**Background**

We sell toys through general retailers and need a remote-control toy robot for children from about five years. It is a small humanoid figure on wheels that drives, spins, plays sounds and lights its eyes. Children will also handle it as a doll, so it must survive being posed, forced and held back.

**Goals**

- Drive at 0.2 m/s or more on hard floors, spin on the spot, and cross the edge of a 2 mm mat forwards and backwards.
- Follow a dark line 10 mm wide on white paper.
- Obey our existing 38 kHz infrared handset from in front.
- Let the child swing each arm through at least 150 degrees and turn the head at least 40 degrees each way. Poses must hold while it drives.
- Play for one hour on a charge.

**Constraints**

- 100,000 a year, at a factory cost of about 12 US dollars.
- With its arms hanging, no more than 220 mm wide, 130 mm deep and 280 mm high, to fit our carton. Mass up to 600 g.
- It must stand on a 10 degree slope, facing any way.
- With the body held, 50 N on a hand in the direction of swing must break nothing, at either end of its travel.
- Wheels forced by hand, or jammed under power, must not damage the drive.
- Charging is from our 5 V adapter with its 3.5 x 1.35 mm plug. The robot must not run while it charges.
- Indoor use. EN 71-1 and EN 62115 apply; the battery may be reached only with a tool.
- No fasteners visible from the front.

The designer's answer:

**A tall figure on two wheels**

Spinning on the spot asks for two wheels driven separately, with a third point to rest on. I draw the figure 250 mm high and estimate 500 g, with the centre of mass about 90 mm up and 14 mm ahead of the axle. A free roller 56 mm ahead of the axle then carries 4.9 N x 14/56 = 1.2 N.

The slope is the hard case. Facing uphill, the nose lifts at atan(14/90), about 9 degrees, and nothing then stops the fall. Moving the axle back 10 mm would still fit the 130 mm depth, but the roller's load rises to 4.9 x 24/66 = 1.8 N. Pushing its 4 mm radius up a 2 mm step takes tan 60° times that load, or 3.1 N, nearly all the drive has. At 1.2 N the step takes 2.1 N. A second roller behind would lift the driven wheels off an uneven floor.

So I keep the axle and add a fixed tail, with its heel 25 mm behind the axle and 2.8 mm off the floor. It clears the 2 mm mat, and its ramp helps over a worse edge. The robot leans back 7 degrees onto it, and falls only on a slope of about 15 degrees, even with both arms swung back.

Starting can lift the nose too, at 9.81 x 14/90 = 1.5 m/s². The controller ramps the speed over 0.4 s and stays within 0.9 m/s².

**Two motors between the wheels**

Cheap 130-size motors give 0.75 mN m at 9,000 rpm. Four spur stages, 8:28, 10:32, 10:32 and 10:34, make 122 to 1. On 68 mm tyres that is 74 rpm and 0.26 m/s. At two thirds efficiency each wheel has 0.75 x 122 x 0.67 = 0.06 N m, so the pair pushes with 2 x 0.06/0.034 = 3.5 N. A worm would save stages, but wastes more of a small battery and cannot be turned back from the wheel.

The motors are 25 mm long. End to end across the body, they would move each wheel 12.5 mm outward, into the hands, which hang 60 mm from the middle. I lay them side by side instead, one above the other and facing opposite ways. Each gear case holds its own motor by the nose and the other's by the tail. Turned over, one case serves both sides, and so do the cover and every gear. The cost aim decides this: one set of gearbox moulds instead of two.

Gears alternate between acetal and nylon, so that unlike plastics mesh. The three double gears on each side run on 2 mm steel pins held at both ends. The axle is 3 mm hexagon steel, so bushes, clutch disc and wheel take torque by shape. At 200,000 a year it is cold headed: hexagon, head and reduced end come from wire without swarf, where turning would cut away a 5 mm bar to leave the head.

A forced wheel must slip before the teeth suffer. A spring presses six sloping teeth on the output gear's face into grooves in a disc on the axle. With the teeth riding out it pushes 17 N, and at a friction of 0.2 this gives 17 x tan 51° x 4.9 mm = 0.10 N m. Drag at the spring and in the gear's bore brings it to an estimated 0.12. The bridges chop each motor at 0.55 A, an estimated 0.11 N m at the wheel. These figures are too close for comfort, and the grease decides which is higher.

**The battery under the gearbox**

Three AA rechargeables would last longer than asked. They are 14.5 mm thick, would raise the axle 7 mm, and weigh some 80 g. A 603035 lithium pouch is 6 mm thick and 13 g. Its bay ends 16 mm above the floor, the gearbox needs 18 mm below its axis, and that puts the axle at 34 mm, the tyre's radius.

The cell holds 3.7 V x 0.6 Ah = 2.2 Wh. The door hooks in at one end and has one captive screw at the other. The slide switch works the power transistors through the charge socket's break contact, so a plug in the socket turns the robot off.

Three reflective sensors, 8.4 mm apart, look down ahead of the axle. A 10 mm line cannot slip between them. A black hood keeps room light out.

**Poses that hold**

Detents would hold only in steps, and bare plastic friction fades with wear. I put a rubber ring on a flanged spigot at each shoulder and at the neck. The 1.5 mm cord is squeezed by 0.3 mm. I estimate 0.26 N m at the shoulder; a 33 g arm held level needs about 0.033 x 9.81 x 0.05 = 0.016 N m.

The arms swing 135 degrees forward and 45 back, and the head turns 45 each way. A lug on the arm's flange meets a torso rib end-on, 13.1 mm from the axis. With 50 N at the hand, 78.4 mm out, the rib takes 50 x 78.4/13.1 = 300 N. If they met over 3.6 mm along the shoulder's axis, on about 8.5 mm², that would be 35 MPa, and ABS yields at about 40. So they meet over 7.2 mm, which gives 300/17 = 18 MPa. The flange is 8.2 mm thick for this. That slows the moulding of the arms, but any sink marks lie inside the torso.

**Shells that close from behind**

Head, torso, arms and skirt each split into front and rear halves. Spigots, ears and hands are simply trapped in the seams, and the screws that close the shells go in from behind. Shells stacked like cups would need separate retainers for the arms.

The shells are injection-moulded ABS, 2 mm thick (the arms from 1.8), coloured in the material; only ears and hands are lacquered. Bosses, wells and stop ribs lie along the draw, so most shells need no slides. The visor is polycarbonate dyed to pass infrared, and the handset's receiver sits behind it with the eye lamps. The tyres are TPE, stretched into a channel over two keys.

**Wires and assembly**

Motor, cell and floor leads rise through the hollow waist to the main board, upright in the torso. Eye and speaker leads pass through the 24 mm neck bore, each tied once in the head; at 45 degrees each way, slack is enough.

The gearbox is built first and screwed to the floor plate, and the skirt halves close round it. The wheels are pressed on together, each axle backed by a post in its case. The torso's back is screwed to the skirt's collar. With the robot lying on its back, head and arms drop into their half sockets, the leads are plugged in, and the chest closes over them. Service runs the other way, and the cell needs only its door.

**Against the brief**

- Speed: met, 0.26 m/s. Spinning: met by separate drives.
- Mat edge: the drive has enough on paper. Reversing is harder, as the wheels then stand on the mat and tip the robot forward: the roller carries 4.9 x 16/51 = 1.5 N, and the step takes 2.6 N of the 3.5. The tyres carry 3.4 N, so they need a friction of 2.6/3.4 = 0.76; to be tested. If they slip, it needs a larger roller or softer tyres.
- Line following and handset: to be tested.
- Arm swing 180 degrees, head 45 each way: met. Holding the pose: to be tested, with a large margin.
- One hour: missed on paper, and still to be tested. I estimate 2.2 W in mixed play, which uses the whole 2.2 Wh, and the robot shuts down early to spare the cell. It needs a cell of about 800 mAh, 3.7 x 0.8 = 3.0 Wh, no thicker but longer or wider; room for the larger bay and door has to be worked out. The model below still has the small cell, which must be put right before it is released.
- Size: met, 199 x 111 x 250 mm. Mass: met by estimate, 500 g.
- Slope: met on paper against tipping, about 15 degrees facing uphill. The worst is diagonally downhill with both arms level ahead: the centre of mass is then 97 mm up and 23 mm inside the line from roller to tyre, and atan(23/97) is 13 degrees. There is no brake, so whether the gears and motors keep it from rolling is to be tested.
- 50 N on a hand: missed until the half spigot is worked out. Lug and rib stand at 18 MPa, but only the arm's front half carries the lug, on half a spigot whose wall is 3.2 mm thick under the rubber ring. A snapped arm can cut a child, so this half has to be worked out for the same load, and then tested. The model below doesn't have a spigot sized for it, and must not be released without one.
- Forced or jammed wheels: to be tested, because of the narrow gap between clutch and motor limit. The bridges' limit must be set lower to widen it, and the output gear's teeth worked out for the clutch's 0.12/0.0085 = 14 N.
- Adapter: met, with a 3.5 x 1.35 mm socket and a charger that takes 5 V. No running on charge: met by the break contact.
- Battery behind a screw: met. EN 71-1 and EN 62115: to be tested.
- No fasteners in front: met. Arms raised past the horizontal turn the screw wells in their backs forward, but even at 135 degrees these point 45 degrees below level. The heads lie some 10 mm down wells 5 mm wide, and show only within atan(5/10), about 27 degrees, of the well's line. From the front one sees the holes, not the screws.
- Cost: not costed; parts, moulding and labour must be added up against the 12 dollars before release. Shared gearbox parts, headed axles and coloured plastic serve it.

One thing I accept: the tail shows from behind. Still open is the supply, which sags by an estimated 0.65 V when both motors jam during a sound. From a cell at 3.5 V that leaves 2.85 V, too little for the controller's 3.0 V rail. Either the bridges' limit must be lower, and lowest while a sound plays, or the controller must be shown to run on less.

design.py (build123d, millimetres) builds the pieces and their assembly, and ends with product, the parts list, where each made piece names the folder of its shop programs. Its other words: bodies: what moves as one, the first standing still; joins: how the copies of a body hold; joints: a tree, each at 0 in the pose drawn; holds_by: the pair that keeps a setting, or hand, or load; flexible: thin and springy; stops: copies that meet at the end of a range; couples: gears, screws, belts and cables; followers: pushed along until they touch; rolls: how it runs on the floor; cables: drawn only; order: each copy with the way it comes from, and how far; show: about six seconds of the product at work; along: threaded on before the wire is fixed; in_place: wound, tied or threaded where it sits; yearly: how many are made in a year; spec: the ratings, loads, sizes and flows of such a product; turn: leaves its place by turning; drives: what moves each axis; tools: tool points with their payload. Part 1 of 3:

FILE: design.py
"""Vivitar ROBO: a toy robot on two driven wheels, with arms and head that are posed by hand."""
import functools
import math
from bisect import bisect
from itertools import accumulate

from build123d import *


FRONT, REAR = -1, 1  # the way along y in which a half shell leaves its seam
LEFT, RIGHT = 1, -1  # the robot's own sides, along x
WALL = 2.0  # shells
RIB = 1.2
DRAFT = 1.0  # shells
PIN_DRAFT = 0.6  # bosses, wells and ribs
PLAY = 0.2  # between mouldings
TONGUE_IN, TONGUE_W, TONGUE_H = 1.0, 0.8, 1.2  # locating lip along the seams

HEAD_TURN = -4
ARM_SWING = {LEFT: 15, RIGHT: 19}

# Self-tapping screws, 2.6 for shells and 2 for boards
SHELL_SCREW, SHELL_PILOT, SHELL_CLEAR, SHELL_BOSS = 2.6, 2.15, 2.8, 5.2
BOARD_SCREW, BOARD_PILOT, BOARD_CLEAR, BOARD_BOSS = 2.0, 1.65, 2.2, 4.2
WELL_D, WELL_FLOOR = 5.1, 1.6
WELL_TUBE = WELL_D + 2 * RIB
NEST, NEST_PLAY = 1.4, 0.12  # in arms and skirt each boss enters its well's tube, and locates the halves on each other

# Control rows of the sculpted bodies: height, half width, depth in front, depth behind, fullness (2 is an ellipse), rise at the back
HEAD = ((170.6, 20, 20, 20, 2, 0), (171, 41, 26.5, 34, 2.2, 0), (171.5, 52, 35, 46, 2.4, 0.3), (179.5, 58.7, 40.5, 53.5, 2.45, 4), (198.5, 58.3, 42.5, 56.5, 2.45, 16),
        (217, 55, 40, 47.5, 2.3, 14), (233.5, 44.3, 26.5, 33, 2.1, 8), (246.5, 26, 15, 19, 2.1, 1.8), (250, 9, 6, 7, 2, 0), (250, 2, 1.5, 1.8, 2, 0))
TORSO = ((78.8, 36.8, 33.3, 30, 2.1, 0), (85.5, 41.2, 39.5, 33, 2.2, 0), (104, 49, 43, 37, 2.4, 0), (126, 54, 45, 39, 2.45, 0), (146, 53.2, 39.7, 38.5, 2.5, 0),
         (156, 53, 31.3, 34.3, 2.3, 0), (162.3, 44, 24.5, 27.5, 2.2, 0), (164.8, 25, 18, 19, 2.1, 0), (165.2, 10, 10, 10, 2, 0))
SKIRT = ((6.2, 48, 53.5, 29, 2.3, 0), (8.8, 53.3, 62, 35, 2.3, 0), (20.5, 53.8, 66.5, 37, 2.4, 0), (41, 53.4, 62, 36.5, 2.4, 0), (59.5, 49.5, 54, 31.5, 2.3, 0),
         (69.8, 44.8, 48.3, 28, 2.3, 0), (71.7, 41.4, 44.5, 26, 2.25, 0))

# Head
NAPE = (0.405, 0.45, 3.0)  # the step across its back: from and to along the rows, and how far it overhangs
WINDOW = ((0, 238.4), (12, 237.1), (24, 232.8), (34.5, 225.2), (41.2, 214.8), (43.5, 202), (42.5, 192.7), (39, 188), (32, 186.2), (16, 185.6), (0, 185.4))
FRAME = ((0, 242.6), (13.5, 241.2), (27, 236.2), (38.5, 227.6), (45.2, 216), (47.3, 202), (45.8, 190.8), (41, 185.2), (33, 183.6), (16, 183.2), (0, 183))
HEAD_SCREWS = ((0, 242, 0, 11), (38.3, 178.2, -11, 14), (-38.3, 178.2, -11, 14))  # x, z
VISOR_IN, VISOR_T, VISOR_LAP = WALL + 0.1, 1.6, 1.6  # under the skin, thick, behind the frame
VISOR_SCREWS = ((41.5, 223.5, -9), (-41.5, 223.5, -9), (0, 180.3, -26))  # x, z, y of the boss's end
VISOR_CUP, VISOR_CUP_FLOOR = 7.2, 1.4
EYE_X, EYE_Z = 20.6, 212.2
PUPIL_R, IRIS_R, EYE_R, EYE_BAR = 6.7, 9.0, 11.5, 2.5
EYE_SEAM_W, EYE_SEAM_DEEP = 0.7, 0.3  # the groove round each eye
LENS_R, LENS_T, LENS_PLAY = 13.0, 1.2, 0.1
BAFFLE_Y, BAFFLE_T = -19.0, 1.4  # its back
EYE_SCREW_Z = 10.0  # above and below the eyes' line
EYE_BOARD = (52, 26, 1.2)
EAR_X, EAR_Z, EAR_TILT = 61.2, 202.7, 9  # middle of its face, and how far that looks up
EAR_FACE_D, EAR_D, EAR_CONE, EAR_LONG = 29.0, 32.4, 5.0, 9.6
EAR_FLANGE_D, EAR_FLATS, EAR_FLANGE_T, EAR_RIB_Z, EAR_RIB_T = 38.0, 35.6, 1.4, 6.0, 1.4
EAR_RIM, EAR_DISH, EAR_SQUARE, EAR_ARC_R = 1.9, 2.2, 10.5, 10.0
SOUND_Z, SOUND_D, SOUND_PITCH, SOUND_DIAGONAL = 191.0, 2.0, 5.3, 7.5
DIMPLE_X, DIMPLE_Z, DIMPLE_R, DIMPLE_DEEP = 23.5, 203.0, 3.2, 0.8
SPEAKER_Z, SPEAKER_Y, SPEAKER_D, SPEAKER_RIM, MAGNET_D = 192.5, 41.0, 27.0, 2.4, 14.0
CLAMP_T, STRAP_W = 1.6, 6.5  # the speaker clamp, and its arms and the baffle's tab, to which the leads are tied
EYE_TIE_Z, SPEAKER_TIE_R, TIE = 188.5, 17.2, (2.5, 0.9, 2.8)  # the ties: where, then wide, thick and open

# Neck and shoulders: a flanged spigot in a socket, with a rubber ring and stop lugs, two on the neck and one on each shoulder
COLLAR_TOP_R, COLLAR_R, NECK_Z, NECK_SEAT_R = 25.8, 22.2, 167.4, 18.5
NECK_SOCKET_R, NECK_BORE_R, NECK_FLANGE_R, NECK_ROOF = 15.1, 12.2, 17.0, 162.6
NECK_RING_Z, NECK_FLANGE_T, NECK_LUG_R, NECK_LUG_W, NECK_RANGE = 165.0, 3.2, 20.5, 8.0, 45
SHOULDER_Z, SHOULDER_X = 139.0, 53.6
SHOULDER_SOCKET_R, SHOULDER_FLANGE_R, SHOULDER_FLANGE_T, SHOULDER_PAD, SHOULDER_CORE_R = 8.6, 10.5, 8.2, 50.2, 4.2
SHOULDER_RING_X, ARM_RANGE = 51.8, (-135, 45)
SHOULDER_LUG_R, SHOULDER_LUG_W, SHOULDER_LUG_T, LUG_BEVEL = 14.5, 8.0, 7.5, 18  # the stop lug on the flange, bevelled to pass the chest's wall
STOP_RIB = (11.9, 14.3)
LEAD_IN = 0.5  # on the seam edges of the sockets, for the rings
CORD, SQUEEZE, GROOVE_W = 1.5, 0.3, 1.9  # the rubber rings; the shoulders' run dry, the neck's is greased

# Torso
RAISED = 1.1  # bib and yoke
BIB = ((46, 164, 0), (46, 160, 0), (42, 160.2, -12), (35, 159.1, -21.5), (27.5, 157.5, -26.5), (23.8, 154.5, -31), (21.8, 147, -37), (20.1, 134, -42.5), (17.8, 118, -44),
       (15.2, 101.5, -42), (12.2, 94.3, -41), (7, 91, -40.5), (0, 90.3, -40.5))  # x, z, y
YOKE = ((46, 164, 0), (46, 160, 0), (40.5, 159.7, 16), (29, 158.4, 27), (14, 158, 31), (0, 158, 32))
PANEL_W, PANEL_H, PANEL_Z, PANEL_R, PANEL_RAISED = 74.0, 24.0, 128.3, 8.0, 1.5
PORT_W, PORT_Z, PORT_H, PORT_Y = 38.0, 109.3, 10.5, 33.4
JACK_HOLE, LAMP_HOLE, LAMP_X = 4.6, 3.6, 10.0
JACK_NOSE, JACK_SEAT = 6.0, 0.8  # the socket's nose, and how deep the wall takes it
JACK_TAGS, JACK_TAG, JACK_SLOT = ((-2.9, 0, 90), (2.9, 0, 90), (0, 2.9, 0)), (1.5, 0.4, 3.0), (2.2, 1.0)  # pin, sleeve and break contact on the board (x, y, angle); a tag; its slot
TORSO_SCREWS = ((26, 151.5, -12, 15), (-26, 151.5, -12, 15), (42.5, 116, -10, 14), (-42.5, 116, -10, 14))  # x, z
BUTTON_Z, BUTTON_D, BUTTON_Y, BUTTON_DOME = 104.0, 17.0, -47.6, 2.2
BUTTON_SEAT, BUTTON_FLANGE_D, BUTTON_FLANGE_T = -36.5, 20.0, 1.3
BUTTON_GAP = 0.3  # free play before the cap meets the switch, so that no tolerance holds it pressed
TACT_W, TACT_BODY, TACT_H, TACT_TRAVEL = 6.0, 3.5, 5.0, 0.3  # 6 x 6 x 5 tactile switch
BUTTON_BOARD, BUTTON_SCREW_X = (35, 14, 1.2), 14.0
BUTTON_BOARD_Y = BUTTON_SEAT + BUTTON_FLANGE_T + BUTTON_GAP + TACT_H  # its face
BUTTON_TRAVEL = BUTTON_GAP + TACT_TRAVEL
MAIN_BOARD, MAIN_Y, MAIN_Z, MAIN_HOLES = (60, 46, 1.6), 19.0, 119.0, (26, 19)
BOARD_CORNER, WIRE_PITCH = 2.0, 2.8
PLUG_PITCH, SOCKET_W, SOCKET_H, PLUG_H, PLUG_GRIP = 2.0, 4.5, 6.0, 8.0, 0.02  # JST PH
INLINE_W, INLINE_L = 5.0, 12.5  # the wire-to-wire socket for a JST PH plug, with its crimps
MATED_L = INLINE_L - SOCKET_H + PLUG_H
SOCKETS = {"switch": (2, -18.5, -18), "left motor": (2, -11, -18), "floor": (5, -0.5, -18), "right motor": (2, 10, -18), "cell": (3, 18.5, -18),
           "eyes": (4, -5, 18), "speaker": (2, 5, 18), "button": (2, 18, 18)}  # ways, and place on the main board

# Arms, about the shoulder's axis and hanging straight down
ARM_WALL, UPPER_WALL, JOINT_WALL = 1.8, 3.1, 3.6
BALL_X, BALL_R = 62.0, 16.3
UPPER_ANGLE, UPPER_R, ELBOW_AT, ELBOW_R, ELBOW_BLEND = 18.5, 6.6, 30.5, 9.4, 2.5
FOREARM_AT, FOREARM_ANGLE = (71.3, -30.0), 12
FOREARM = ((-1, 6.5), (2.5, 10.0), (8, 13.9), (20, 18.9), (36, 20.8), (48, 18.6), (60, 12.5))  # along its axis, radius
HAND_AT, HAND_R = (75.2, -78.4), 15.0
CUFF_ANGLE, CUFF_UP, CUFF_R = 18.5, 3.2, 4.5  # the slanted end: its slope, its height over the hand's middle, its edge
HAND_RIM, HAND_BLADE, HAND_PIN = 6.4, (25.4, 1.4, 17.5), (1.5, 11.6)  # the blade: wide, thick, its top
JAW_X, JAW_T, JAW_GAP, JAW_TOP = 9.0, 0.9, 1.8, 15.0  # ribs in both halves of the forearm that grip the blade
ARM_JOINT = 2.6  # y of the joint between boss and well

# Waist
BAND_BOTTOM, BAND_TOP, BAND_N, BAND_WALL = (40.0, 35.5, 33.0), (36.6, 32.8, 29.6), 2.2, 1.5  # half width, depth in front and behind
BAND_GROOVES = {FRONT: (14.4, 30.3), REAR: (11.0, 29.0)}
WAIST_SCREW_X, WAIST_SCREW_Z = 23.0, 75.3
WAIST = (30.0, 33.0, 15.5, 2.2)  # the skirt's collar inside the band
WAIST_FLANGE, WAIST_FLANGE_Z, WAIST_FLANGE_H, WAIST_STEP = 2.0, 81.0, 2.6, (36.0, 41.3, 21.7, 0.9)
TORSO_EAR, TORSO_EAR_W = (13.0, 87.6, 20.5), 7.0  # x, z, y of the two ears on the collar that are screwed to the torso's back
CRUSH_X, CRUSH_Y, CRUSH_W, CRUSH = 12.0, -20.0, 0.8, 0.04  # ribs on the torso's deck that wedge under the flange in front

# Skirt and wheels
SKIRT_Y = 8.0  # its seam
AXLE_Y, AXLE_Z = 19.0, 34.0
ARCH_R, CHEEK_X = 35.5, 39.0
AXLE_SLOT = 9.0
CHEEK_RIB_Z, CHEEK_RIB_H, CHEEK_RIB_Y = 56.0, 4.0, -6.0
TYRE_D, TYRE_W, TYRE_X, RIM_D, TREADS = 68.0, 12.0, 41.8, 61.4, 28
BED_D, BED_W, TYRE_KEY = 58.6, 10.0, (3.0, 1.2)  # the channel between the wheel's flange and rim, and the two keys in it: wide, high
TYRE_BORE = 58.2  # stretched 1 % on its bed; drawn as moulded
WHEEL_FLANGE_D, WHEEL_FLANGE_T, WHEEL_DOME, WHEEL_BOSS_D, SPOKES, RELIEF = 63.6, 1.6, 5.0, 11.0, 6, 0.9
HUB_D, HUB_X = 7.0, 37.3
SKIRT_SCREW_X, SKIRT_SCREW_Z = 31.0, 16.5
SKIRT_JOINT = 27.0
NOSE_SCREW_X, NOSE_SCREW_Y = 40.0, -20.0

# Floor plate and what it carries
FLOOR_Z, FLOOR_T = 7.0, 2.0
FLOOR = ((9, -44), (24, -36), (34, -22), (35.5, SKIRT_Y), (34.8, 27.5), (20, 33.5), (6, 35.5))
BAY, BAY_X, BAY_Y, BAY_WALL, BAY_TOP = (48.0, 34.0), 1.0, 12.0, 1.6, 16.0
BAY_BEVEL = 1.4  # inside its upper front edge
CELL, CELL_X, PAD_T = (37.0, 30.0, 6.0), -4.2, 2.0  # 603035 pouch with its protection board
COUPLER_AT = (20.6, 21.0)  # the tail of the socket that the cell plugs into, in a pocket beside it
LEAD_HOLE = (COUPLER_AT[0], 25.7)
INSERT_D, INSERT_L, INSERT_Z = 3.5, 4.0, 14.0  # M2.5 heat-set insert for the door's screw: 3.5 is its pilot end and its hole, and its knurls of 3.9 melt in
DOOR_T, DOOR_LAP, DOOR_SCREW, DOOR_TAB = 1.6, 1.2, (29.0, 10.0), 8.0
DOOR_RIB_Y, DOOR_RIB_T, DOOR_RIB_H, HOOK_REACH = 15.9, 1.3, 5.5, 2.0  # a rib along each long edge, which ends in a hook
SKID_Y, SKID_GAP, SKID_W, SKID_T, SKID_RAMP = 44.0, 2.8, 8.0, 3.0, 35  # its heel lies under the back of the skirt and clears a mat's edge
SKID_ROOT_W, SKID_BLEND, SKID_RIBS, SKID_RIB_PITCH, SKID_CORE = 11.0, 1.0, 3, 4.8, (2.4, 1.4)  # its wider root, cored between the ribs that tie it to the cell bay
ROLLER_Y, ROLLER_D, ROLLER_W, FORK_W, FORK_L, FORK_Z = -37.0, 8.0, 4.0, 12.0, 11.4, 2.0
FORK_SCREW_X, FORK_SCREW_Y, FORK_T, FORK_KEEL, FORK_RAMP = 9.5, -35.0, 1.4, 3.0, 35
SENSOR_Y, SENSOR_PITCH, SENSOR_W, SENSOR_H = AXLE_Y - 35, 8.4, 7.0, 6.0  # CNY70
FLOOR_BOARD, FLOOR_BOARD_Z, FLOOR_SCREW_X, HOOD_Z = (41, 18, 1.0), 11.2, 17.3, 4.0
SWITCH_AT, SWITCH_Z, SWITCH_HOLES, SWITCH_TRAVEL = (-25.5, -17.0), 11.8, 15.0, 3.0  # flanged slide switch

# Gearbox: x runs back from the axle, z outward along it; one side is the other turned over
MODULE, SHIFT, BACKLASH, PINION_TIP = 0.5, 0.4, 0.1, 0.9  # the pinions' addendum, in modules
STAGES = ((8, 28), (10, 32), (10, 32), (10, 34))  # teeth, from the motor to the axle
CENTRES = [MODULE * (small + large) / 2 for small, large in STAGES]
GEAR_X = (-sum(CENTRES[1:]), -sum(CENTRES[2:]), -CENTRES[3])
MOTOR_AT = (GEAR_X[0], CENTRES[0])
RATIO = math.prod(large / small for small, large in STAGES)
MOTOR_D, MOTOR_FLATS, MOTOR_L, MOTOR_NOSE, MOTOR_TAIL, SHAFT_D, SHAFT_L = 20.0, 15.0, 25.0, 6.0, 10.0, 2.0, 9.5  # 130 size
CASE_Z, CASE_T, COVER_Z, COVER_R, LOBE_R, COVER_EAR = MOTOR_L / 2, 1.6, 34.1, 9.6, 5.8, 6.4
CASE_OUTLINE = (-49.0, 12.6, AXLE_Z - BAY_TOP)  # front, back, half height
CASE_POSTS = ((9.2, 12.2), (-45.5, -6.0))  # the screws of the same side stand opposite
MOUNTS = (-7.0, -18.0)
THRUST_D, THRUST_BORE = 7.0, 3.6  # the post behind the axle's head
PIN_D, PIN_L, PINS_Z, GEAR_BORE = 2.0, 22.0, (CASE_Z, CASE_Z + 1, CASE_Z + 1), 2.08
PRESS, PIN_PRESS = 0.08, 0.04  # on the hexagon, and on round pins and shafts, under their knurls; what has no knurl lies between shoulders
PINION_Z = (14.8, 19.3)
CLUSTERS = (((15.2, 17.7), (17.7, 22.2)), ((18.7, 21.2), (28.4, 32.9)), ((29.4, 32.4), (22.2, 29.4)))  # wheel, pinion: from and to
OUTPUT_Z, CLUTCH_D, CLUTCH_T, CLUTCH_HUB, CLUTCH_TEETH, CLUTCH_TOOTH = (22.4, 25.4), 13.6, 2.2, 3.6, 6, 0.8
CLUTCH_FLANK, CLUTCH_LAND, OUTPUT_BORE = 40, 0.7, 3.54
SLEEVE_D = 4.6  # from the clutch disc past the third gear to the outer bush
AXLE_AF, AXLE_FROM, AXLE_STEP, AXLE_TO = 3.0, 11.3, 44.5, 54.3  # 3 mm hexagon, up to the step
AXLE_HEAD_D, AXLE_HEAD_T, KNURL_D = 5.0, 1.5, 2.7  # its head, behind the inner bush, and its knurled end
BUSH_D, BUSH_L, BUSH_FLANGE_D, BUSH_FLANGE_T, END_PLAY = 5.55, 3.0, 8.0, 1.0, 0.2
BUSH_PLAY, BUSH_BOSS = 0.25, 8.7  # in the bores of case and cover, before the axle is pressed in and swells the bush; the bosses round them
SPRING_WIRE, SPRING_D, SPRING_COILS, SPRING_FREE = 0.7, 5.6, 4, 10.1
SPRING_Z = CASE_Z + CASE_T + END_PLAY + BUSH_FLANGE_T
SPRING_FITTED = OUTPUT_Z[0] - SPRING_Z
SLEEVE_Z = COVER_Z - END_PLAY - BUSH_FLANGE_T
AXLE_BORE_Z = AXLE_FROM - AXLE_HEAD_T - 0.15


# ---------------------------------------------------------------- forms that the pieces share

def tan(angle):
    return math.tan(math.radians(angle))


def polar(r, angle):
    return r * math.cos(math.radians(angle)), r * math.sin(math.radians(angle))


def upright(y):
    """A sketch plane across the robot at y: its x and y are the robot's x and z."""
    return Plane.XZ.offset(-y)


def rod(a, b, d, draft=0.0):
    """A round boss or core pin, d across at a, that grows toward b by its draft."""
    a, b = Vector(a), Vector(b)
    plane, length = Plane(a, z_dir=b - a), (b - a).length
    return Solid.make_cone(d / 2, d / 2 + length * tan(draft), length, plane) if draft else Solid.make_cylinder(d / 2, length, plane)


def fin(xs, ys, zs, along="y", draft=PIN_DRAFT):
    """A rib or pocket between these limits, which grows by its draft from the first limit along that axis to the second."""
    limits, k = [xs, ys, zs], "xyz".index(along)
    (u0, u1), (v0, v1) = (sorted(pair) for i, pair in enumerate(limits) if i != k)
    ends = []
    for at in limits[k]:
        g = abs(at - limits[k][0]) * tan(draft)
        corners = [[u0 - g, v0 - g], [u1 + g, v0 - g], [u1 + g, v1 + g], [u0 - g, v1 + g]]
        ends.append(Wire.make_polygon([(*c[:k], at, *c[k:]) for c in corners]))
    return Solid.make_loft(ends, ruled=True)


def brick(xs, ys, zs):
    low, high = zip(*(sorted(pair) for pair in (xs, ys, zs)))
    return Solid.make_box(*(b - a for a, b in zip(low, high)), Plane(low))


def turned(profile, plane=Plane.XY):
    """A profile of (radius, height) revolved about the plane's normal."""
    face = Face(Wire.make_polygon([(0, r, h) for r, h in profile]))
    return plane * Solid.revolve(face, 360, Axis.Z)


def half(solid, side, seam=0.0):
    return solid & brick((-200, 200), (seam, seam + side * 200), (-200, 300))


def blend(rows, t):
    """The row at t (0 to 1) on the cubic B-spline that has these control rows."""
    spans = len(rows) - 3
    knots = [0, 0, 0, *(k / spans for k in range(spans + 1)), 1, 1, 1]
    k = min(int(t * spans), spans - 1)
    near = list(rows[k:k + 4])
    for level in (1, 2, 3):
        for j in range(3, level - 1, -1):
            f = (t - knots[j + k]) / (knots[j + k + 4 - level] - knots[j + k])
            near[j] = [p + (q - p) * f for p, q in zip(near[j - 1], near[j])]
    return near[3]


def ring(rows, t, side, inset=0.0, less=0.0):
    """Height, half width, depth, fullness, slope and lean of a half body's section at t, inset under its skin."""
    def at(t):
        z, a, front, back, n, rise = blend(rows, t)
        return (z, a, front, z, n) if side == FRONT else (z, a, back, z + rise, n)

    z, a, d, top, n = at(t)
    dz, da, dd, dtop, _ = (q - p for p, q in zip(at(max(t - 0.002, 0)), at(min(t + 0.002, 1))))
    z, a = z + inset * da / math.hypot(da, dz), a - inset * dz / math.hypot(da, dz)
    top, d = top + inset * dd / math.hypot(dd, dtop), d - inset * dtop / math.hypot(dd, dtop) - less
    height = (blend(rows, t)[0] - rows[0][0]) / (rows[-1][0] - rows[0][0])
    lean = min(max(-blend(rows, t)[5] / d * da / max(dz, 1e-6), 0), 0.4) * (side == REAR)  # a section that rises on a narrowing body would be undercut
    return z, a, d, n, (top - z) / d + tan(DRAFT) * (1 - 2 * height), lean


def outline(z, a, d, n, slope, lean, side, seam=0.0):
    """One section of a half body. It leans in from the seam by the draft, and runs on a little past the seam."""
    points = []
    for k in range(-2, 19):
        c, s = polar(1, k * 180 / 16)
        r = (abs(c) ** n + abs(s) ** n) ** (-1 / n)
        y = d * s * r
        points.append(Vector(c * r * (a - y * (tan(DRAFT) + lean * (1 - y / d))), seam + side * y, z + slope * y))
    return Wire([Edge.make_spline(points, parameters=list(range(len(points)))), Edge.make_line(points[-1], points[0])])


@functools.cache
def body(rows, side, inset=0.0, seam=0.0):
    """The front or rear of a sculpted body, lofted through its rows."""
    def lofted(t0, t1, count, less=lambda t: 0):
        fine = [t0 + (t1 - t0) * k / 400 for k in range(401)]
        profile = [ring(rows, t, side, inset)[:3] for t in fine]
        run = [0, *accumulate(math.dist(p, q) for p, q in zip(profile, profile[1:]))]
        steps = [fine[min(bisect(run, run[-1] * k / (count - 1) - 1e-9), 400)] for k in range(count)]  # evenly along the skin
        return Solid.make_loft([outline(*ring(rows, t, side, inset, less(t)), side, seam) for t in steps], ruled=count == 2)

    if (rows, side) != (HEAD, REAR):
        return lofted(0, 1, 30)
    low, high, overhang = NAPE
    return lofted(0, low, 16, lambda t: overhang * t / low).fuse(lofted(low, high, 2, lambda t: overhang * (high - t) / (high - low)), lofted(high, 1, 16)).solid()


def drum(z0, z1, a, d, n, side, seam=0.0):
    """A plain half collar of one section, drafted on its ends too."""
    return Solid.make_loft([outline(z0, a, d, n, tan(DRAFT), 0, side, seam), outline(z1, a, d, n, -tan(DRAFT), 0, side, seam)], ruled=True)


def skin_y(solid, x, z, side):
    """Where a line along y comes out of a body."""
    return side * max(side * point.Y for point, _ in solid.find_intersection_points(Axis((x, 0, z), (0, 1, 0))))


def both_sides(points):
    """A closed outline from its +x half, which starts and ends on the middle."""
    return [*points, *((-p[0], *p[1:]) for p in points[-2:0:-1])]


def loop(points):
    return Wire([Edge.make_spline([Vector(p) for p in points], periodic=True, parameters=list(range(len(points) + 1)))])


def lip(rows, side, outer, inner, height, spans):
    """A strip along the seam, between two insets and within spans of height: a tongue, or the rebate for one."""
    def within(inset):
        edge = [(a, 0, z) for z, a, *_ in (ring(rows, k / 40, FRONT, inset) for k in range(41))]
        other = [(-x, y, z) for x, y, z in edge]
        return Face(Wire([Edge.make_spline(edge), Edge.make_line(edge[-1], other[-1]), Edge.make_spline(other), Edge.make_line(other[0], edge[0])]))

    strip = Solid.extrude((within(outer) - within(inner)).face(), (0, side * height, 0))
    return [s for z0, z1 in spans for s in (strip & brick((-99, 99), (-9, 9), (z0, z1))).solids()]


def tongue(rows, spans):
    return lip(rows, REAR, TONGUE_IN, TONGUE_IN + TONGUE_W, TONGUE_H, spans)


def rebate(rows, spans):
    return lip(rows, REAR, TONGUE_IN - 0.1, WALL + 0.6, TONGUE_H + PLAY, [(z0 - 0.5, z1 + 0.5) for z0, z1 in spans])


def boss(x, z, y, side, d=SHELL_BOSS):
    """A boss that ends at y and runs to the wall on that side."""
    return rod((x, y, z), (x, y + side * 70, z), d, PIN_DRAFT)


def pilot(at, way, depth, d=SHELL_PILOT, draft=PIN_DRAFT):
    """The hole for a self-tapping screw, with its lead-in."""
    return turned([(0, -0.3), (d / 2 + 0.3, -0.3), (d / 2 + 0.3, 0), (d / 2, 0.3), (d / 2 - (depth - 0.3) * tan(draft), depth), (0, depth)], Plane(at, z_dir=way))


def well(x, z, y):
    """The well of a rear screw whose tube ends at y, with the hole in its floor."""
    far = 70
    return turned([(0, -0.3), (SHELL_CLEAR / 2, -0.3), (SHELL_CLEAR / 2, WELL_FLOOR), (WELL_D / 2, WELL_FLOOR), (WELL_D / 2 + far * tan(PIN_DRAFT), far), (0, far)], Plane((x, y, z), z_dir=(0, 1, 0)))


def proud_tubes(screws, seam=0.0):
    """What the wells' tubes stand out past the seam."""
    return [rod((x, y, z), (x, seam, z), WELL_TUBE, PIN_DRAFT) for x, z, y, *_ in screws if y < seam]


def nest(x, z, y):
    """The mouth of a well's tube, which takes the end of the boss opposite."""
    return pilot((x, y - NEST, z), (0, 1, 0), NEST, SHELL_BOSS + NEST_PLAY + 0.03)


def lead_in(r, plane, span):
    """Eases the seam edges of a socket of radius r. plane: z along the socket, x along the seam."""
    reach = math.sqrt(r * LEAD_IN)
    corners = [(r + LEAD_IN, 0), (r - LEAD_IN, reach), (LEAD_IN - r, reach), (-r - LEAD_IN, 0), (LEAD_IN - r, -reach), (r - LEAD_IN, -reach)]
    return plane * Solid.extrude(Face(Wire.make_polygon([(x, y, span[0]) for x, y in corners])), (0, 0, span[1] - span[0]))


def spigot(root, groove, end, socket_r, flange_r, flange_t, inner_r):
    """Profile of a pivot, from its root down to its flange: (radius, height). end is the wall's inner face."""
    r, floor, top = socket_r - PLAY, socket_r - CORD + SQUEEZE, end - PLAY
    return [(r, root), (r, groove + GROOVE_W / 2 + 0.05), (floor, groove + GROOVE_W / 2 - 0.05), (floor, groove - GROOVE_W / 2 + 0.05), (r, groove - GROOVE_W / 2 - 0.05),
            (r, top), (flange_r, top - 0.1), (flange_r, top - flange_t + 0.15), (inner_r, top - flange_t)]


def stop_corner(r):
    """The point r out along the leading face of a neck lug, at the end of its travel."""
    (x, y), (u, v) = polar(r, NECK_RANGE), polar(NECK_LUG_W / 2 + 0.02, NECK_RANGE + 90)
    return x + u, y + v


# ---------------------------------------------------------------- head

HEAD_LIP = ((175, 183), (221, 252))


def ear_plane(hand):
    c, s = polar(1, EAR_TILT)
    return Plane((hand * EAR_X, 0, EAR_Z), x_dir=(0, hand, 0), z_dir=(hand * c, 0, s))


def ear_seat(hand, side, over=0.0):
    """The room that an ear takes in the head: its hole, and the slot for its flange."""
    hole = rod((0, 0, 2), (0, 0, -EAR_LONG - 0.05), EAR_D + 2 * (PLAY + over) + 0.1)
    play, way = 0.05 + over, hand * side
    slot = fin((way * (EAR_FLATS / 2 + play), -way), (-30, 30), (play - EAR_LONG, -EAR_LONG - EAR_FLANGE_T - play), along="x") & rod((0, 0, 0), (0, 0, -20), EAR_FLANGE_D + 2 * (PLAY + over))
    return [ear_plane(hand) * hole, ear_plane(hand) * slot]


def ear_ribs(side):
    """Slotted ribs that hold the ears' flanges"""
    return [fin((hand * 46.5, hand * 62), (side * 13, side * 45), (z - EAR_RIB_T / 2, z + EAR_RIB_T / 2)) for hand in (LEFT, RIGHT) for z in (EAR_Z - 2 - EAR_RIB_Z, EAR_Z - 2 + EAR_RIB_Z)]


def neck():
    """The collar under the head and its spigot."""
    return turned([(NECK_BORE_R - 0.5, 172.2), (COLLAR_TOP_R, 172.2), (COLLAR_R, NECK_Z + 0.3), *spigot(NECK_Z, NECK_RING_Z, NECK_ROOF, NECK_SOCKET_R, NECK_FLANGE_R, NECK_FLANGE_T, NECK_BORE_R - 0.5)])


def neck_bore():
    return turned([(0, 155), (NECK_BORE_R, 155), (NECK_BORE_R, NECK_Z + WALL), (COLLAR_R - 1, NECK_Z + WALL + 0.4), (COLLAR_TOP_R - 1.2, 174), (0, 174)])


def neck_lugs(side):
    """One on each side of the flange; they meet their ribs together, as a couple"""
    low = NECK_ROOF - PLAY - NECK_FLANGE_T + 0.25
    return [fin((hand * (NECK_FLANGE_R - 2), hand * NECK_LUG_R), (side * NECK_LUG_W / 2, 0), (low, low + 2.4)) for hand in (LEFT, RIGHT)]


def widened(points, by):
    """An outline of the face, (x, z), grown about its middle by this much at the least."""
    grown = 1 + by / (WINDOW[0][1] - EYE_Z)
    return [(x * grown, EYE_Z + (z - EYE_Z) * grown) for x, z in both_sides(points)]


def window():
    """The opening for the visor, with its bevelled frame."""
    land, over = body(HEAD, FRONT, WALL - 0.6), body(HEAD, FRONT, -0.4)
    inner = [(x, skin_y(land, x, z, FRONT), z) for x, z in both_sides(WINDOW)]
    outer = [(x, skin_y(over, x, z, FRONT), z) for x, z in both_sides(FRAME)]
    return Solid.make_loft([loop([(x, -12, z) for x, z in widened(WINDOW, 0.5)]), loop(inner), loop(outer), loop([(x, -60, z) for x, _, z in outer])], ruled=True)


def head_ties(side, start):
    """Ribs that tie the lower bosses to the floor"""
    return [fin((x - RIB / 2, x + RIB / 2), (start, side * 60), (168, z)) for x, z, *_ in HEAD_SCREWS[1:]]


def make_head_front():
    with BuildPart() as room:
        add(body(HEAD, FRONT, WALL))
        add([boss(x, z, y, FRONT) for x, z, y, _ in HEAD_SCREWS] + head_ties(FRONT, -12) + ear_ribs(FRONT), mode=Mode.SUBTRACT)
        add([boss(x, z, y, FRONT, BOARD_BOSS) for x, z, y in VISOR_SCREWS], mode=Mode.SUBTRACT)
    with BuildPart() as head:
        add([body(HEAD, FRONT), neck()])
        split(bisect_by=Plane.XZ, keep=Keep.TOP)
        add([room.part, neck_bore()], mode=Mode.SUBTRACT)
        add([window(), *ear_seat(LEFT, FRONT), *ear_seat(RIGHT, FRONT)], mode=Mode.SUBTRACT)
        add([*tongue(HEAD, HEAD_LIP), *neck_lugs(FRONT)])
        add([pilot((x, y, z), (0, -1, 0), depth) for x, z, y, depth in HEAD_SCREWS], mode=Mode.SUBTRACT)
        add([pilot((x, y, z), (0, -1, 0), 5.3, BOARD_PILOT) for x, z, y in VISOR_SCREWS], mode=Mode.SUBTRACT)
    return head.part


def dimples(over=0.0):
    y = skin_y(body(HEAD, REAR), DIMPLE_X, DIMPLE_Z, REAR) + DIMPLE_R - DIMPLE_DEEP
    return [Pos(hand * DIMPLE_X, y, DIMPLE_Z) * Solid.make_sphere(DIMPLE_R + over) for hand in (LEFT, RIGHT)]


def make_head_rear():
    sound = [(0, 0), *(polar(k * SOUND_PITCH, a) for k in (1, 2) for a in range(0, 360, 90)), *((u * SOUND_DIAGONAL, v * SOUND_DIAGONAL) for u in (-1, 1) for v in (-1, 1))]
    r, edge = SPEAKER_D / 2, SPEAKER_Y - SPEAKER_RIM
    with BuildPart() as room:
        add(body(HEAD, REAR, WALL))
        add([boss(x, z, y, REAR, WELL_TUBE) for x, z, y, _ in HEAD_SCREWS] + head_ties(REAR, 2) + ear_ribs(REAR), mode=Mode.SUBTRACT)
        add([boss(hand * DIMPLE_X, DIMPLE_Z, edge, REAR, BOARD_BOSS) for hand in (LEFT, RIGHT)], mode=Mode.SUBTRACT)
        seat = [(r + PLAY, edge + 0.3), (r + PLAY + RIB, edge + 0.3), (r + PLAY + RIB + 0.3, 62), (r - 1.0, 62), (r - 0.7, SPEAKER_Y), (r + PLAY, SPEAKER_Y)]
        add(turned(seat, Plane((0, 0, SPEAKER_Z), z_dir=(0, 1, 0))), mode=Mode.SUBTRACT)
    with BuildPart() as head:
        add([body(HEAD, REAR), neck()])
        split(bisect_by=Plane.XZ, keep=Keep.BOTTOM)
        add([room.part, neck_bore()], mode=Mode.SUBTRACT)
        add([*ear_seat(LEFT, REAR), *ear_seat(RIGHT, REAR), *rebate(HEAD, HEAD_LIP)], mode=Mode.SUBTRACT)
        add([*proud_tubes(HEAD_SCREWS), *neck_lugs(REAR)])
        add([well(x, z, y) for x, z, y, _ in HEAD_SCREWS], mode=Mode.SUBTRACT)
        add([rod((x, SPEAKER_Y + 0.5, SOUND_Z + z), (x, 60, SOUND_Z + z), SOUND_D) for x, z in sound], mode=Mode.SUBTRACT)
        add([pilot((hand * DIMPLE_X, edge, DIMPLE_Z), (0, 1, 0), 6.5, BOARD_PILOT) for hand in (LEFT, RIGHT)], mode=Mode.SUBTRACT)
        add(dimples(), mode=Mode.SUBTRACT)
    return head.part


def eye_windows(hand, play):
    """An eye's disc and two arcs, which run along y and widen inward."""
    x, (front, back) = hand * EYE_X, (-41, -20)
    bar = EYE_BAR / 2 + play
    with BuildPart() as windows:
        add(rod((x, front, EYE_Z), (x, back, EYE_Z), 2 * (EYE_R - play), PIN_DRAFT))
        add(rod((x, back + 1, EYE_Z), (x, front - 1, EYE_Z), 2 * (IRIS_R + play) - 0.3, PIN_DRAFT), mode=Mode.SUBTRACT)
        add(fin((x - 15, x + 15), (back + 1, front - 1), (EYE_Z - bar + 0.15, EYE_Z + bar - 0.15)), mode=Mode.SUBTRACT)
        add(rod((x, front, EYE_Z), (x, back, EYE_Z), 2 * (PUPIL_R - play), PIN_DRAFT))
    return windows.solids()


def eye_seam(hand):
    ring_out, ring_in = (rod((hand * EYE_X, -20, EYE_Z), (hand * EYE_X, -45, EYE_Z), 2 * r, draft) for r, draft in ((EYE_R + EYE_SEAM_W - 0.2, PIN_DRAFT), (EYE_R - 0.1, -PIN_DRAFT)))
    return ring_out.cut(ring_in).cut(body(HEAD, FRONT, VISOR_IN + EYE_SEAM_DEEP))


def make_visor():
    with BuildPart() as visor:
        add(Solid.make_loft([loop([(x, y, z) for x, z in widened(WINDOW, VISOR_LAP + more)]) for y, more in ((-10, -0.1), (-45, 0.3))], ruled=True))
        x, z = HEAD_SCREWS[0][:2]
        add(rod((x, -25, z), (x, -5, z), SHELL_BOSS + 0.8, PIN_DRAFT), mode=Mode.SUBTRACT)
        add(body(HEAD, FRONT, VISOR_IN + VISOR_T), mode=Mode.SUBTRACT)
        add([boss(x, z, y + VISOR_CUP_FLOOR, FRONT, VISOR_CUP) for x, z, y in VISOR_SCREWS])
        add([boss(0, EYE_Z + k * EYE_SCREW_Z, BAFFLE_Y - BAFFLE_T, FRONT, BOARD_BOSS) for k in (-1, 1)])
        add(body(HEAD, FRONT, VISOR_IN), mode=Mode.INTERSECT)
        add([*eye_windows(LEFT, 0), *eye_windows(RIGHT, 0)], mode=Mode.SUBTRACT)
        add([eye_seam(LEFT), eye_seam(RIGHT)], mode=Mode.SUBTRACT)
        add([boss(x, z, y, FRONT, BOARD_BOSS + 2 * PLAY) for x, z, y in VISOR_SCREWS], mode=Mode.SUBTRACT)
        add([rod((x, y - 1, z), (x, y + 3, z), BOARD_CLEAR) for x, z, y in VISOR_SCREWS], mode=Mode.SUBTRACT)
        add([pilot((0, BAFFLE_Y - BAFFLE_T, EYE_Z + k * EYE_SCREW_Z), (0, -1, 0), depth, BOARD_PILOT) for k, depth in ((-1, 15), (1, 8))], mode=Mode.SUBTRACT)
    return visor.part


LENS_IN = VISOR_IN + VISOR_T + 0.05  # the face of its flange


@functools.cache
def make_left_lens():
    with BuildPart() as lens:
        add(rod((EYE_X, -20, EYE_Z), (EYE_X, -45, EYE_Z), 2 * LENS_R, PIN_DRAFT))
        add(body(HEAD, FRONT, LENS_IN), mode=Mode.INTERSECT)
        with BuildPart():
            add(eye_windows(LEFT, LENS_PLAY))
            add(body(HEAD, FRONT, VISOR_IN - 0.2), mode=Mode.INTERSECT)
            add(body(HEAD, FRONT, LENS_IN + LENS_T / 2), mode=Mode.SUBTRACT)
        add(body(HEAD, FRONT, LENS_IN + LENS_T), mode=Mode.SUBTRACT)
    return lens.part


def make_right_lens():
    with BuildPart() as lens:
        add(make_left_lens().mirror(Plane.YZ))
    return lens.part


def make_light_baffle():
    """Two light tubes on a plate, which press the lenses into the visor"""
    face = BAFFLE_Y - BAFFLE_T
    with BuildPart() as baffle:
        for hand in (LEFT, RIGHT):
            add(turned([(LENS_R - RIB - 0.2, 0), (LENS_R + 0.2, 0), (LENS_R - 0.15, 20), (LENS_R - RIB + 0.15, 20)], Plane((hand * EYE_X, face, EYE_Z), z_dir=(0, -1, 0))))
        add(body(HEAD, FRONT, LENS_IN + LENS_T + 0.05), mode=Mode.INTERSECT)
        with BuildSketch(upright(BAFFLE_Y)):
            with Locations((0, EYE_TIE_Z - TIE[0] / 2)):
                Rectangle(STRAP_W, EYE_Z - LENS_R - EYE_TIE_Z + 1, align=(Align.CENTER, Align.MIN))
                Rectangle(STRAP_W + 3, 2, align=(Align.CENTER, Align.MAX))
            with Locations((0, EYE_Z)):
                SlotCenterToCenter(2 * EYE_X, 2 * LENS_R + 3)
                with Locations((0, -1.4)):
                    RectangleRounded(11.4, 12, 1, mode=Mode.SUBTRACT)  # for the infrared receiver and the wires' ends
                with GridLocations(2 * EYE_X, 0, 2, 1):
                    Circle(2.6, mode=Mode.SUBTRACT)
                with GridLocations(0, 2 * EYE_SCREW_Z, 1, 2):
                    Circle(BOARD_CLEAR / 2, mode=Mode.SUBTRACT)
        extrude(amount=BAFFLE_T)
    return baffle.part


def make_ear():
    r, face, low = EAR_D / 2, EAR_FACE_D / 2, -EAR_LONG - EAR_FLANGE_T
    with BuildPart() as ear:
        with BuildSketch(Plane.XZ) as profile:
            Polygon((0, -EAR_DISH), (face - EAR_RIM - 0.6, -EAR_DISH), (face - EAR_RIM, 0), (face, 0), (r, -EAR_CONE), (r + 0.1, -EAR_LONG), (EAR_FLANGE_D / 2, -EAR_LONG), (EAR_FLANGE_D / 2, low),
                    (r - 1.5, low), (r - 1.65, -EAR_CONE - 0.3), (face - 0.3, -EAR_DISH - 1.6), (0, -EAR_DISH - 1.6), align=None)
            fillet([v for v in profile.vertices() if abs(v.Y) < 1e-6], 0.7)
        revolve(axis=Axis.Z)
        Box(EAR_FLATS, 50, 50, mode=Mode.INTERSECT)  # flats against turning
        with BuildSketch(Plane.XY.offset(-EAR_DISH)):
            RectangleRounded(EAR_SQUARE, EAR_SQUARE, 1.2)
        extrude(amount=1.1, taper=25)
        with BuildSketch(Plane.XY.offset(-EAR_DISH)):
            for start in (17, 197):
                SlotArc(Edge.make_circle(EAR_ARC_R, start_angle=start, end_angle=start + 146), 1.2)
        extrude(amount=0.6)
    return ear.part


def make_speaker_clamp():
    """About the speaker's middle"""
    ears = [(hand * DIMPLE_X, DIMPLE_Z - SPEAKER_Z) for hand in (LEFT, RIGHT)]
    with BuildPart() as clamp:
        with BuildSketch():
            Circle(SPEAKER_D / 2 - 1)
            for ear in ears:
                SlotArc(Edge.make_line((0, 0), ear), STRAP_W)
            Circle(MAGNET_D / 2 + 3, mode=Mode.SUBTRACT)
            with Locations(ears):
                Circle(BOARD_CLEAR / 2, mode=Mode.SUBTRACT)
        extrude(amount=CLAMP_T)
    return clamp.part


# ---------------------------------------------------------------- torso

TORSO_LIP = ((84, SHOULDER_Z - 21), (SHOULDER_Z + 14, 158.5))


def raised_field(edge, side, apex_z):
    """The bib or yoke: a layer on the skin, whose edge is bevelled toward a point far outside."""
    apex, ends = Vector(0, side * 170, apex_z), []
    for y in (-side * 8, side * 55):
        points = [apex + (Vector(x, py, z) - apex) * ((y - apex.Y) / (py - apex.Y)) for x, z, py in (*edge, *((-x, z, py) for x, z, py in edge[-2::-1]))]
        corners = [points[-1], Vector(points[-1].X, y, 200), Vector(points[0].X, y, 200), points[0]]
        ends.append(Wire([Edge.make_spline(points, parameters=list(range(len(points)))), *(Edge.make_line(p, q) for p, q in zip(corners, corners[1:]))]))
    return body(TORSO, side, -RAISED) & (Solid.make_loft(ends, ruled=True) & brick((-99, 99), (-99, 99), (85, 190)))


def torso_sockets(side, over=0.0):
    """The half holes for neck, arms and waist."""
    a, front, back, n = WAIST
    a, r = a + over, NECK_SOCKET_R + over
    neck_hole = turned([(0, 158), (NECK_FLANGE_R + 0.4, 158), (NECK_FLANGE_R + 0.4, NECK_ROOF - 0.15), (r, NECK_ROOF - 0.05), (r, 170), (0, 170)])
    arms = [rod((hand * (SHOULDER_PAD - 1), 0, SHOULDER_Z), (hand * 56, 0, SHOULDER_Z), 2 * (SHOULDER_SOCKET_R + over)) for hand in (LEFT, RIGHT)]
    waist = drum(76, 83, a + 0.2, front - SKIRT_Y + PLAY + over, 2.0, FRONT) if side == FRONT else drum(76, 83, a + 1.3, back + SKIRT_Y + PLAY + over, 3.0, REAR)
    eased = [lead_in(r, Plane.XY, (NECK_ROOF - 1, 170))]
    eased += [lead_in(SHOULDER_SOCKET_R + over, Plane((0, 0, SHOULDER_Z), x_dir=(0, 0, 1), z_dir=(hand, 0, 0)), (SHOULDER_PAD - 1, 56)) for hand in (LEFT, RIGHT)]
    return [neck_hole, *arms, *eased, waist]


def torso_fittings(side):
    """Deck, roof and shoulder pads, and the ribs that stop neck and arms"""
    far = side * 60
    parts = [fin((-60, 60), (-side, far), (70, TORSO[0][0] + WALL - 0.02), draft=DRAFT), fin((-60, 60), (-side, far), (NECK_ROOF, 175), draft=DRAFT)]
    (x0, y0), (x1, y1) = stop_corner(NECK_FLANGE_R + 0.4), stop_corner(NECK_LUG_R - 0.3)
    for hand in (LEFT, RIGHT):
        plan = Wire.make_polygon([(hand * x, side * y, 150) for x, y in ((x0, y0), (x1, y1), (x1 + 0.5, 55), (x0 - 0.5, 55))])
        parts.append(Solid.extrude(Face(plan), (0, 0, 19)) & fin((-60, 60), (side * (y0 - 1), far), (NECK_ROOF - NECK_FLANGE_T - 0.1, 170)))
        parts.append(fin((hand * SHOULDER_PAD, hand * 60), (-side, far), (100, 160)))
        if side == REAR:
            parts += [fin((hand * (SHOULDER_PAD - SHOULDER_FLANGE_T - 0.1), hand * 60), (SHOULDER_LUG_W / 2 + 0.02, far), [SHOULDER_Z + way * z for z in STOP_RIB]) for way in (-1, 1)]
        else:
            under_flange = WAIST_FLANGE_Z + (SKIRT_Y - CRUSH_Y) * tan(DRAFT)
            parts.append(fin((hand * (CRUSH_X - CRUSH_W / 2), hand * (CRUSH_X + CRUSH_W / 2)), (CRUSH_Y, far), (70, under_flange + CRUSH), draft=DRAFT))
    return parts


def neck_seat():
    return turned([(NECK_SOCKET_R - 1, NECK_Z - 3.2), (NECK_SEAT_R, NECK_Z - 3.2), (NECK_SEAT_R, NECK_Z - 0.2), (NECK_SOCKET_R - 1, NECK_Z - 0.05)])


def button_hole(over=0.0):
    return rod((0, -50, BUTTON_Z), (0, BUTTON_SEAT + 1, BUTTON_Z), BUTTON_D + PLAY + 2 * over, PIN_DRAFT)

def make_torso_front():
    with BuildPart() as room:
        add(body(TORSO, FRONT, WALL))
        add(torso_fittings(FRONT), mode=Mode.SUBTRACT)
        add([boss(x, z, y, FRONT) for x, z, y, _ in TORSO_SCREWS], mode=Mode.SUBTRACT)
        add([boss(hand * BUTTON_SCREW_X, BUTTON_Z, BUTTON_BOARD_Y, FRONT, BOARD_BOSS) for hand in (LEFT, RIGHT)], mode=Mode.SUBTRACT)
        add(boss(0, BUTTON_Z, BUTTON_SEAT, FRONT, BUTTON_D + 2 * PLAY + 2 * RIB), mode=Mode.SUBTRACT)  # the button's guide
    with BuildPart() as torso:
        add(body(TORSO, FRONT))
        add(raised_field(BIB, FRONT, 200))
        add(neck_seat())
        split(bisect_by=Plane.XZ, keep=Keep.TOP)
        add(room.part, mode=Mode.SUBTRACT)
        add(torso_sockets(FRONT), mode=Mode.SUBTRACT)
        add(tongue(TORSO, TORSO_LIP))
        add(button_hole(), mode=Mode.SUBTRACT)
        add([pilot((x, y, z), (0, -1, 0), depth) for x, z, y, depth in TORSO_SCREWS], mode=Mode.SUBTRACT)
        add([pilot((hand * BUTTON_SCREW_X, BUTTON_BOARD_Y, BUTTON_Z), (0, -1, 0), 8, BOARD_PILOT) for hand in (LEFT, RIGHT)], mode=Mode.SUBTRACT)
    return torso.part


def port(grow=0.0):
    """The recess for the charging socket and its lamp."""
    ends = []
    for y, wider, lower in ((PORT_Y - grow, 0, 0), (PORT_Y + 8, 0.6, 7.5)):
        w, h = PORT_W / 2 + wider + grow, PORT_H / 2 + wider + grow
        ends.append(Wire.make_polygon([(x, y, PORT_Z + z) for x, z in ((-w, -h - lower), (w, -h - lower), (w, h), (-w, h))]))
    recess = Solid.make_loft(ends, ruled=True)
    return recess.fillet(1 + grow, [edge for edge in recess.edges() if edge.bounding_box().size.Y > 1])


def main_holes():
    return [(u * MAIN_HOLES[0], v * MAIN_HOLES[1]) for u in (-1, 1) for v in (-1, 1)]


def ear_screws():
    """x, z and the y of the ear's face, for the screws that fix the torso to the skirt's collar."""
    x, z, y = TORSO_EAR
    return [(hand * x, z, y) for hand in (LEFT, RIGHT)]


def make_torso_rear():
    with BuildPart() as room:
        add(body(TORSO, REAR, WALL))
        add(torso_fittings(REAR), mode=Mode.SUBTRACT)
        add([boss(x, z, y, REAR, WELL_TUBE) for x, z, y, _ in TORSO_SCREWS], mode=Mode.SUBTRACT)
        add([boss(x, MAIN_Z + z, MAIN_Y, REAR, BOARD_BOSS) for x, z in main_holes()], mode=Mode.SUBTRACT)
        add([boss(x, z, y + WALL, REAR) for x, z, y in ear_screws()], mode=Mode.SUBTRACT)
        add(port(WALL), mode=Mode.SUBTRACT)
    with BuildPart() as panel:
        with BuildSketch(upright(24)):
            with Locations((0, PANEL_Z)):
                RectangleRounded(PANEL_W + 4, PANEL_H + 4, PANEL_R + 2)
        extrude(amount=-20, taper=9)
        add(body(TORSO, REAR, -PANEL_RAISED), mode=Mode.INTERSECT)
    with BuildPart() as torso:
        add(body(TORSO, REAR))
        add([raised_field(YOKE, REAR, 200), panel.part])
        add(neck_seat())
        split(bisect_by=Plane.XZ, keep=Keep.BOTTOM)
        add([room.part, port()], mode=Mode.SUBTRACT)
        add([*torso_sockets(REAR), *rebate(TORSO, TORSO_LIP)], mode=Mode.SUBTRACT)
        add(proud_tubes(TORSO_SCREWS))
        add([well(x, z, y) for x, z, y, _ in TORSO_SCREWS], mode=Mode.SUBTRACT)
        add([rod((x, PORT_Y - 3, PORT_Z), (x, PORT_Y + 1, PORT_Z), d) for x, d in ((0, JACK_HOLE), (LAMP_X, LAMP_HOLE))], mode=Mode.SUBTRACT)
        add([pilot((x, MAIN_Y, MAIN_Z + z), (0, 1, 0), 6.5 if z < 0 else 12, BOARD_PILOT) for x, z in main_holes()], mode=Mode.SUBTRACT)
        add([pilot((x, y + WALL, z), (0, 1, 0), 7) for x, z, y in ear_screws()], mode=Mode.SUBTRACT)
        add(pilot((0, PORT_Y - WALL, PORT_Z), (0, 1, 0), JACK_SEAT, JACK_NOSE + PLAY), mode=Mode.SUBTRACT)
    return torso.part


def make_button():
    """z = 0 is the face of its flange, which lies on the guide."""
    r, top = BUTTON_D / 2, BUTTON_SEAT - BUTTON_Y
    with BuildPart() as button:
        with BuildSketch(Plane.XZ) as profile:
            with BuildLine():
                crown = TangentArc((0, top), (r - 0.1, top - BUTTON_DOME), tangent=(1, 0))
                under = TangentArc((0, top - 1.6), (r - 1.6, top - BUTTON_DOME - 0.9), tangent=(1, 0))
                Polyline(crown @ 1, (r, 0), (BUTTON_FLANGE_D / 2, 0), (BUTTON_FLANGE_D / 2, -BUTTON_FLANGE_T), (r - 1.45, -BUTTON_FLANGE_T), under @ 1)
                Line(crown @ 0, under @ 0)
            make_face()
            fillet(profile.vertices().sort_by_distance(crown @ 1)[0], 1.5)
        revolve(axis=Axis.Z)
        add(rod((0, 0, -BUTTON_FLANGE_T), (0, 0, top - 1), 2.2, PIN_DRAFT))  # bears on the switch
    return button.part


# ---------------------------------------------------------------- arms

def slant(at, angle):
    """A plane at (x, z) whose normal points down and outward."""
    c, s = polar(1, angle)
    return Plane((at[0], 0, at[1]), x_dir=(c, 0, s), z_dir=(s, 0, -c))


def hand_plane():
    """At the middle of the left hand, with z into the cuff."""
    c, s = polar(1, CUFF_ANGLE)
    return Plane((HAND_AT[0], 0, HAND_AT[1]), x_dir=(c, 0, -s), z_dir=(s, 0, c))


def arm_screws():
    wrist = hand_plane().from_local_coords((HAND_PIN[0], 0, HAND_PIN[1]))
    return (BALL_X + 1, 0), (wrist.X, wrist.Z)


def arm_axis():
    return Plane((0, 0, 0), x_dir=(0, 1, 0), z_dir=(1, 0, 0))


@functools.cache
def arm_body(inset):
    """The left arm's ball, upper arm, elbow and forearm, inset under their skin."""
    with BuildPart() as forearm:
        with BuildSketch(Plane.YZ):
            with BuildLine():
                skin = Edge.make_spline([(r, s) for s, r in FOREARM])
                edge = Spline([skin @ (k / 10) + (skin % (k / 10)).rotate(Axis.Z, 90) * inset for k in range(11)])
                Polyline(edge @ 0, (0, (edge @ 0).Y), (0, (edge @ 1).Y), edge @ 1)
            make_face()
        revolve(axis=Axis.Z)
    upper_r = UPPER_R - inset * UPPER_WALL / ARM_WALL
    thicker = inset * (JOINT_WALL / ARM_WALL - 1) / 2  # the ball's wall thickens toward the upper arm
    with BuildPart() as upper:
        with BuildSketch(Plane.YZ) as profile:
            with Locations((0, -thicker)):
                Circle(BALL_R - inset - thicker)
            Rectangle(2 * upper_r, ELBOW_AT, align=(Align.CENTER, Align.MIN))
            with Locations((0, ELBOW_AT)):
                Circle(ELBOW_R - inset * JOINT_WALL / ARM_WALL)
            split(bisect_by=Plane.YZ)
            for k, radius in enumerate((1.2, 5)):
                fillet([v for v in profile.vertices() if abs(v.X - upper_r) < 1e-4 and (v.Y > ELBOW_AT / 2 + 4) == k][:1], radius + inset)
        revolve(axis=Axis.Z)
    with BuildPart() as arm:
        add(slant(FOREARM_AT, FOREARM_ANGLE) * forearm.part)
        add(hand_plane() * turned([(0, CUFF_UP + inset - 0.5), (40, CUFF_UP + inset + 0.9), (40, -40), (0, -40)]), mode=Mode.SUBTRACT)
        fillet(arm.faces().filter_by(GeomType.CONE).edges().sort_by(SortBy.LENGTH)[-1], CUFF_R - inset)
        flat = turned([(0, SHOULDER_X + inset - 0.2), (50, SHOULDER_X + inset + 1.5), (50, 110), (0, 110)], arm_axis())
        add(slant((BALL_X, 0), UPPER_ANGLE) * upper.part & flat)
        if not inset:
            elbow = FOREARM_AT[1]
            fillet(arm.edges().filter_by(GeomType.BSPLINE).filter_by_position(Axis.Z, elbow - 12, elbow + 6), ELBOW_BLEND)
    return arm.part


def hand_seat(over=0.0):
    return hand_plane() * (Solid.make_sphere(HAND_R + PLAY + over) & rod((0, 0, -5), (0, 0, HAND_RIM + 0.5 + over), 40))


SPIGOT_END = SHOULDER_PAD - PLAY - SHOULDER_FLANGE_T


def lug_point(along, across):
    """(y, z) on the stop lug, which points straight down when the arm is at the rear end of its range."""
    (c, s), side = polar(1, ARM_RANGE[1]), across * SHOULDER_LUG_W / 2
    return side * c - along * s, -along * c - side * s


def lug_root():
    """Where the lug's rear face meets the web that fills it out to the seam."""
    y, z = lug_point(0, 1)
    return y - (SHOULDER_FLANGE_R + z) * tan(ARM_RANGE[1]), -SHOULDER_FLANGE_R


def stop_lug():
    """On the front half of the shoulder's flange"""
    y, z = lug_root()
    with BuildPart() as lug:
        with BuildSketch(Plane.YZ.offset(SPIGOT_END - 1)):
            Polygon((0, -SHOULDER_CORE_R - 1), lug_point(SHOULDER_CORE_R + 1, -1), lug_point(SHOULDER_LUG_R, -1), lug_point(SHOULDER_LUG_R, 1), (y, z), (0, z + 0.1), align=None)
        extrude(amount=SHOULDER_FLANGE_T + 2, dir=(1, 0, 0))
        add(fin((SPIGOT_END + 0.3, SPIGOT_END + 0.3 + SHOULDER_LUG_T - 0.2), (-SHOULDER_LUG_R, 0), (-20, 20)), mode=Mode.INTERSECT)
        face, r = SHOULDER_PAD - PLAY, SHOULDER_FLANGE_R + 0.5
        add(turned([(0, SPIGOT_END), (2 * r, SPIGOT_END), (2 * r, face - r * tan(LUG_BEVEL)), (r, face), (0, face)], arm_axis()), mode=Mode.INTERSECT)
    return lug.part


def spigot_core(over=0.0):
    """The spigot is cored out from the seam, between its end and the ball"""
    start, end, r = SPIGOT_END + 2.6 - over, SHOULDER_X - 0.6 + over, SHOULDER_CORE_R + over
    return turned([(0, start), (r, start + 0.2), (r, end - 0.2), (0, end)], arm_axis())


def wrist_jaws(side):
    """Two ribs that bear on the hand's blade, so that it cannot twist, and the ribs that tie them to the screw's boss"""
    (x, z), reach = HAND_PIN, (side * JAW_GAP / 2, side * 25)
    jaws = [fin((way * JAW_X - JAW_T / 2, way * JAW_X + JAW_T / 2), reach, (CUFF_UP + 1, JAW_TOP)) for way in (-1, 1)]
    ties = [fin((-JAW_X, JAW_X), (side * 1.5, side * 25), (z - JAW_T / 2, z + JAW_T / 2))]
    if side == FRONT:
        ties.append(fin((x - RIB / 2, x + RIB / 2), (-1.5, -25), (z, z + 8)))
    return [hand_plane() * rib for rib in jaws + ties]


@functools.cache
def arm_half(side):
    screws = arm_screws()
    pivot = [(0, SHOULDER_X + 1), *spigot(SHOULDER_X + 1, SHOULDER_RING_X, SHOULDER_PAD, SHOULDER_SOCKET_R, SHOULDER_FLANGE_R, SHOULDER_FLANGE_T, 0)]
    with BuildPart() as room:
        add(arm_body(ARM_WALL))
        add([boss(x, z, ARM_JOINT, FRONT) if side == FRONT else boss(x, z, ARM_JOINT - NEST, REAR, WELL_TUBE) for x, z in screws], mode=Mode.SUBTRACT)
        web = fin((-RIB / 2, RIB / 2), (-side * 0.2, -side * 25), (BALL_R - 7, ELBOW_AT + 12))  # stiffens the upper arm
        add(slant((BALL_X, 0), UPPER_ANGLE) * web, mode=Mode.SUBTRACT)
        add(wrist_jaws(side), mode=Mode.SUBTRACT)
    with BuildPart() as arm:
        add([arm_body(0), turned(pivot, arm_axis())])
        split(bisect_by=Plane.XZ, keep=Keep.TOP if side == FRONT else Keep.BOTTOM)
        add(room.part, mode=Mode.SUBTRACT)
        add([hand_seat(), spigot_core()], mode=Mode.SUBTRACT)
        if side == FRONT:
            add(stop_lug())
            add([rod((x, ARM_JOINT, z), (x, 0, z), SHELL_BOSS, PIN_DRAFT) for x, z in screws])
            add([pilot((x, ARM_JOINT, z), (0, -1, 0), depth) for (x, z), depth in zip(screws, (16, 18.5))], mode=Mode.SUBTRACT)
        else:
            add([well(x, z, ARM_JOINT) for x, z in screws], mode=Mode.SUBTRACT)
            add([nest(x, z, ARM_JOINT) for x, z in screws], mode=Mode.SUBTRACT)
    return arm.part


def make_left_arm_front():
    return arm_half(FRONT)
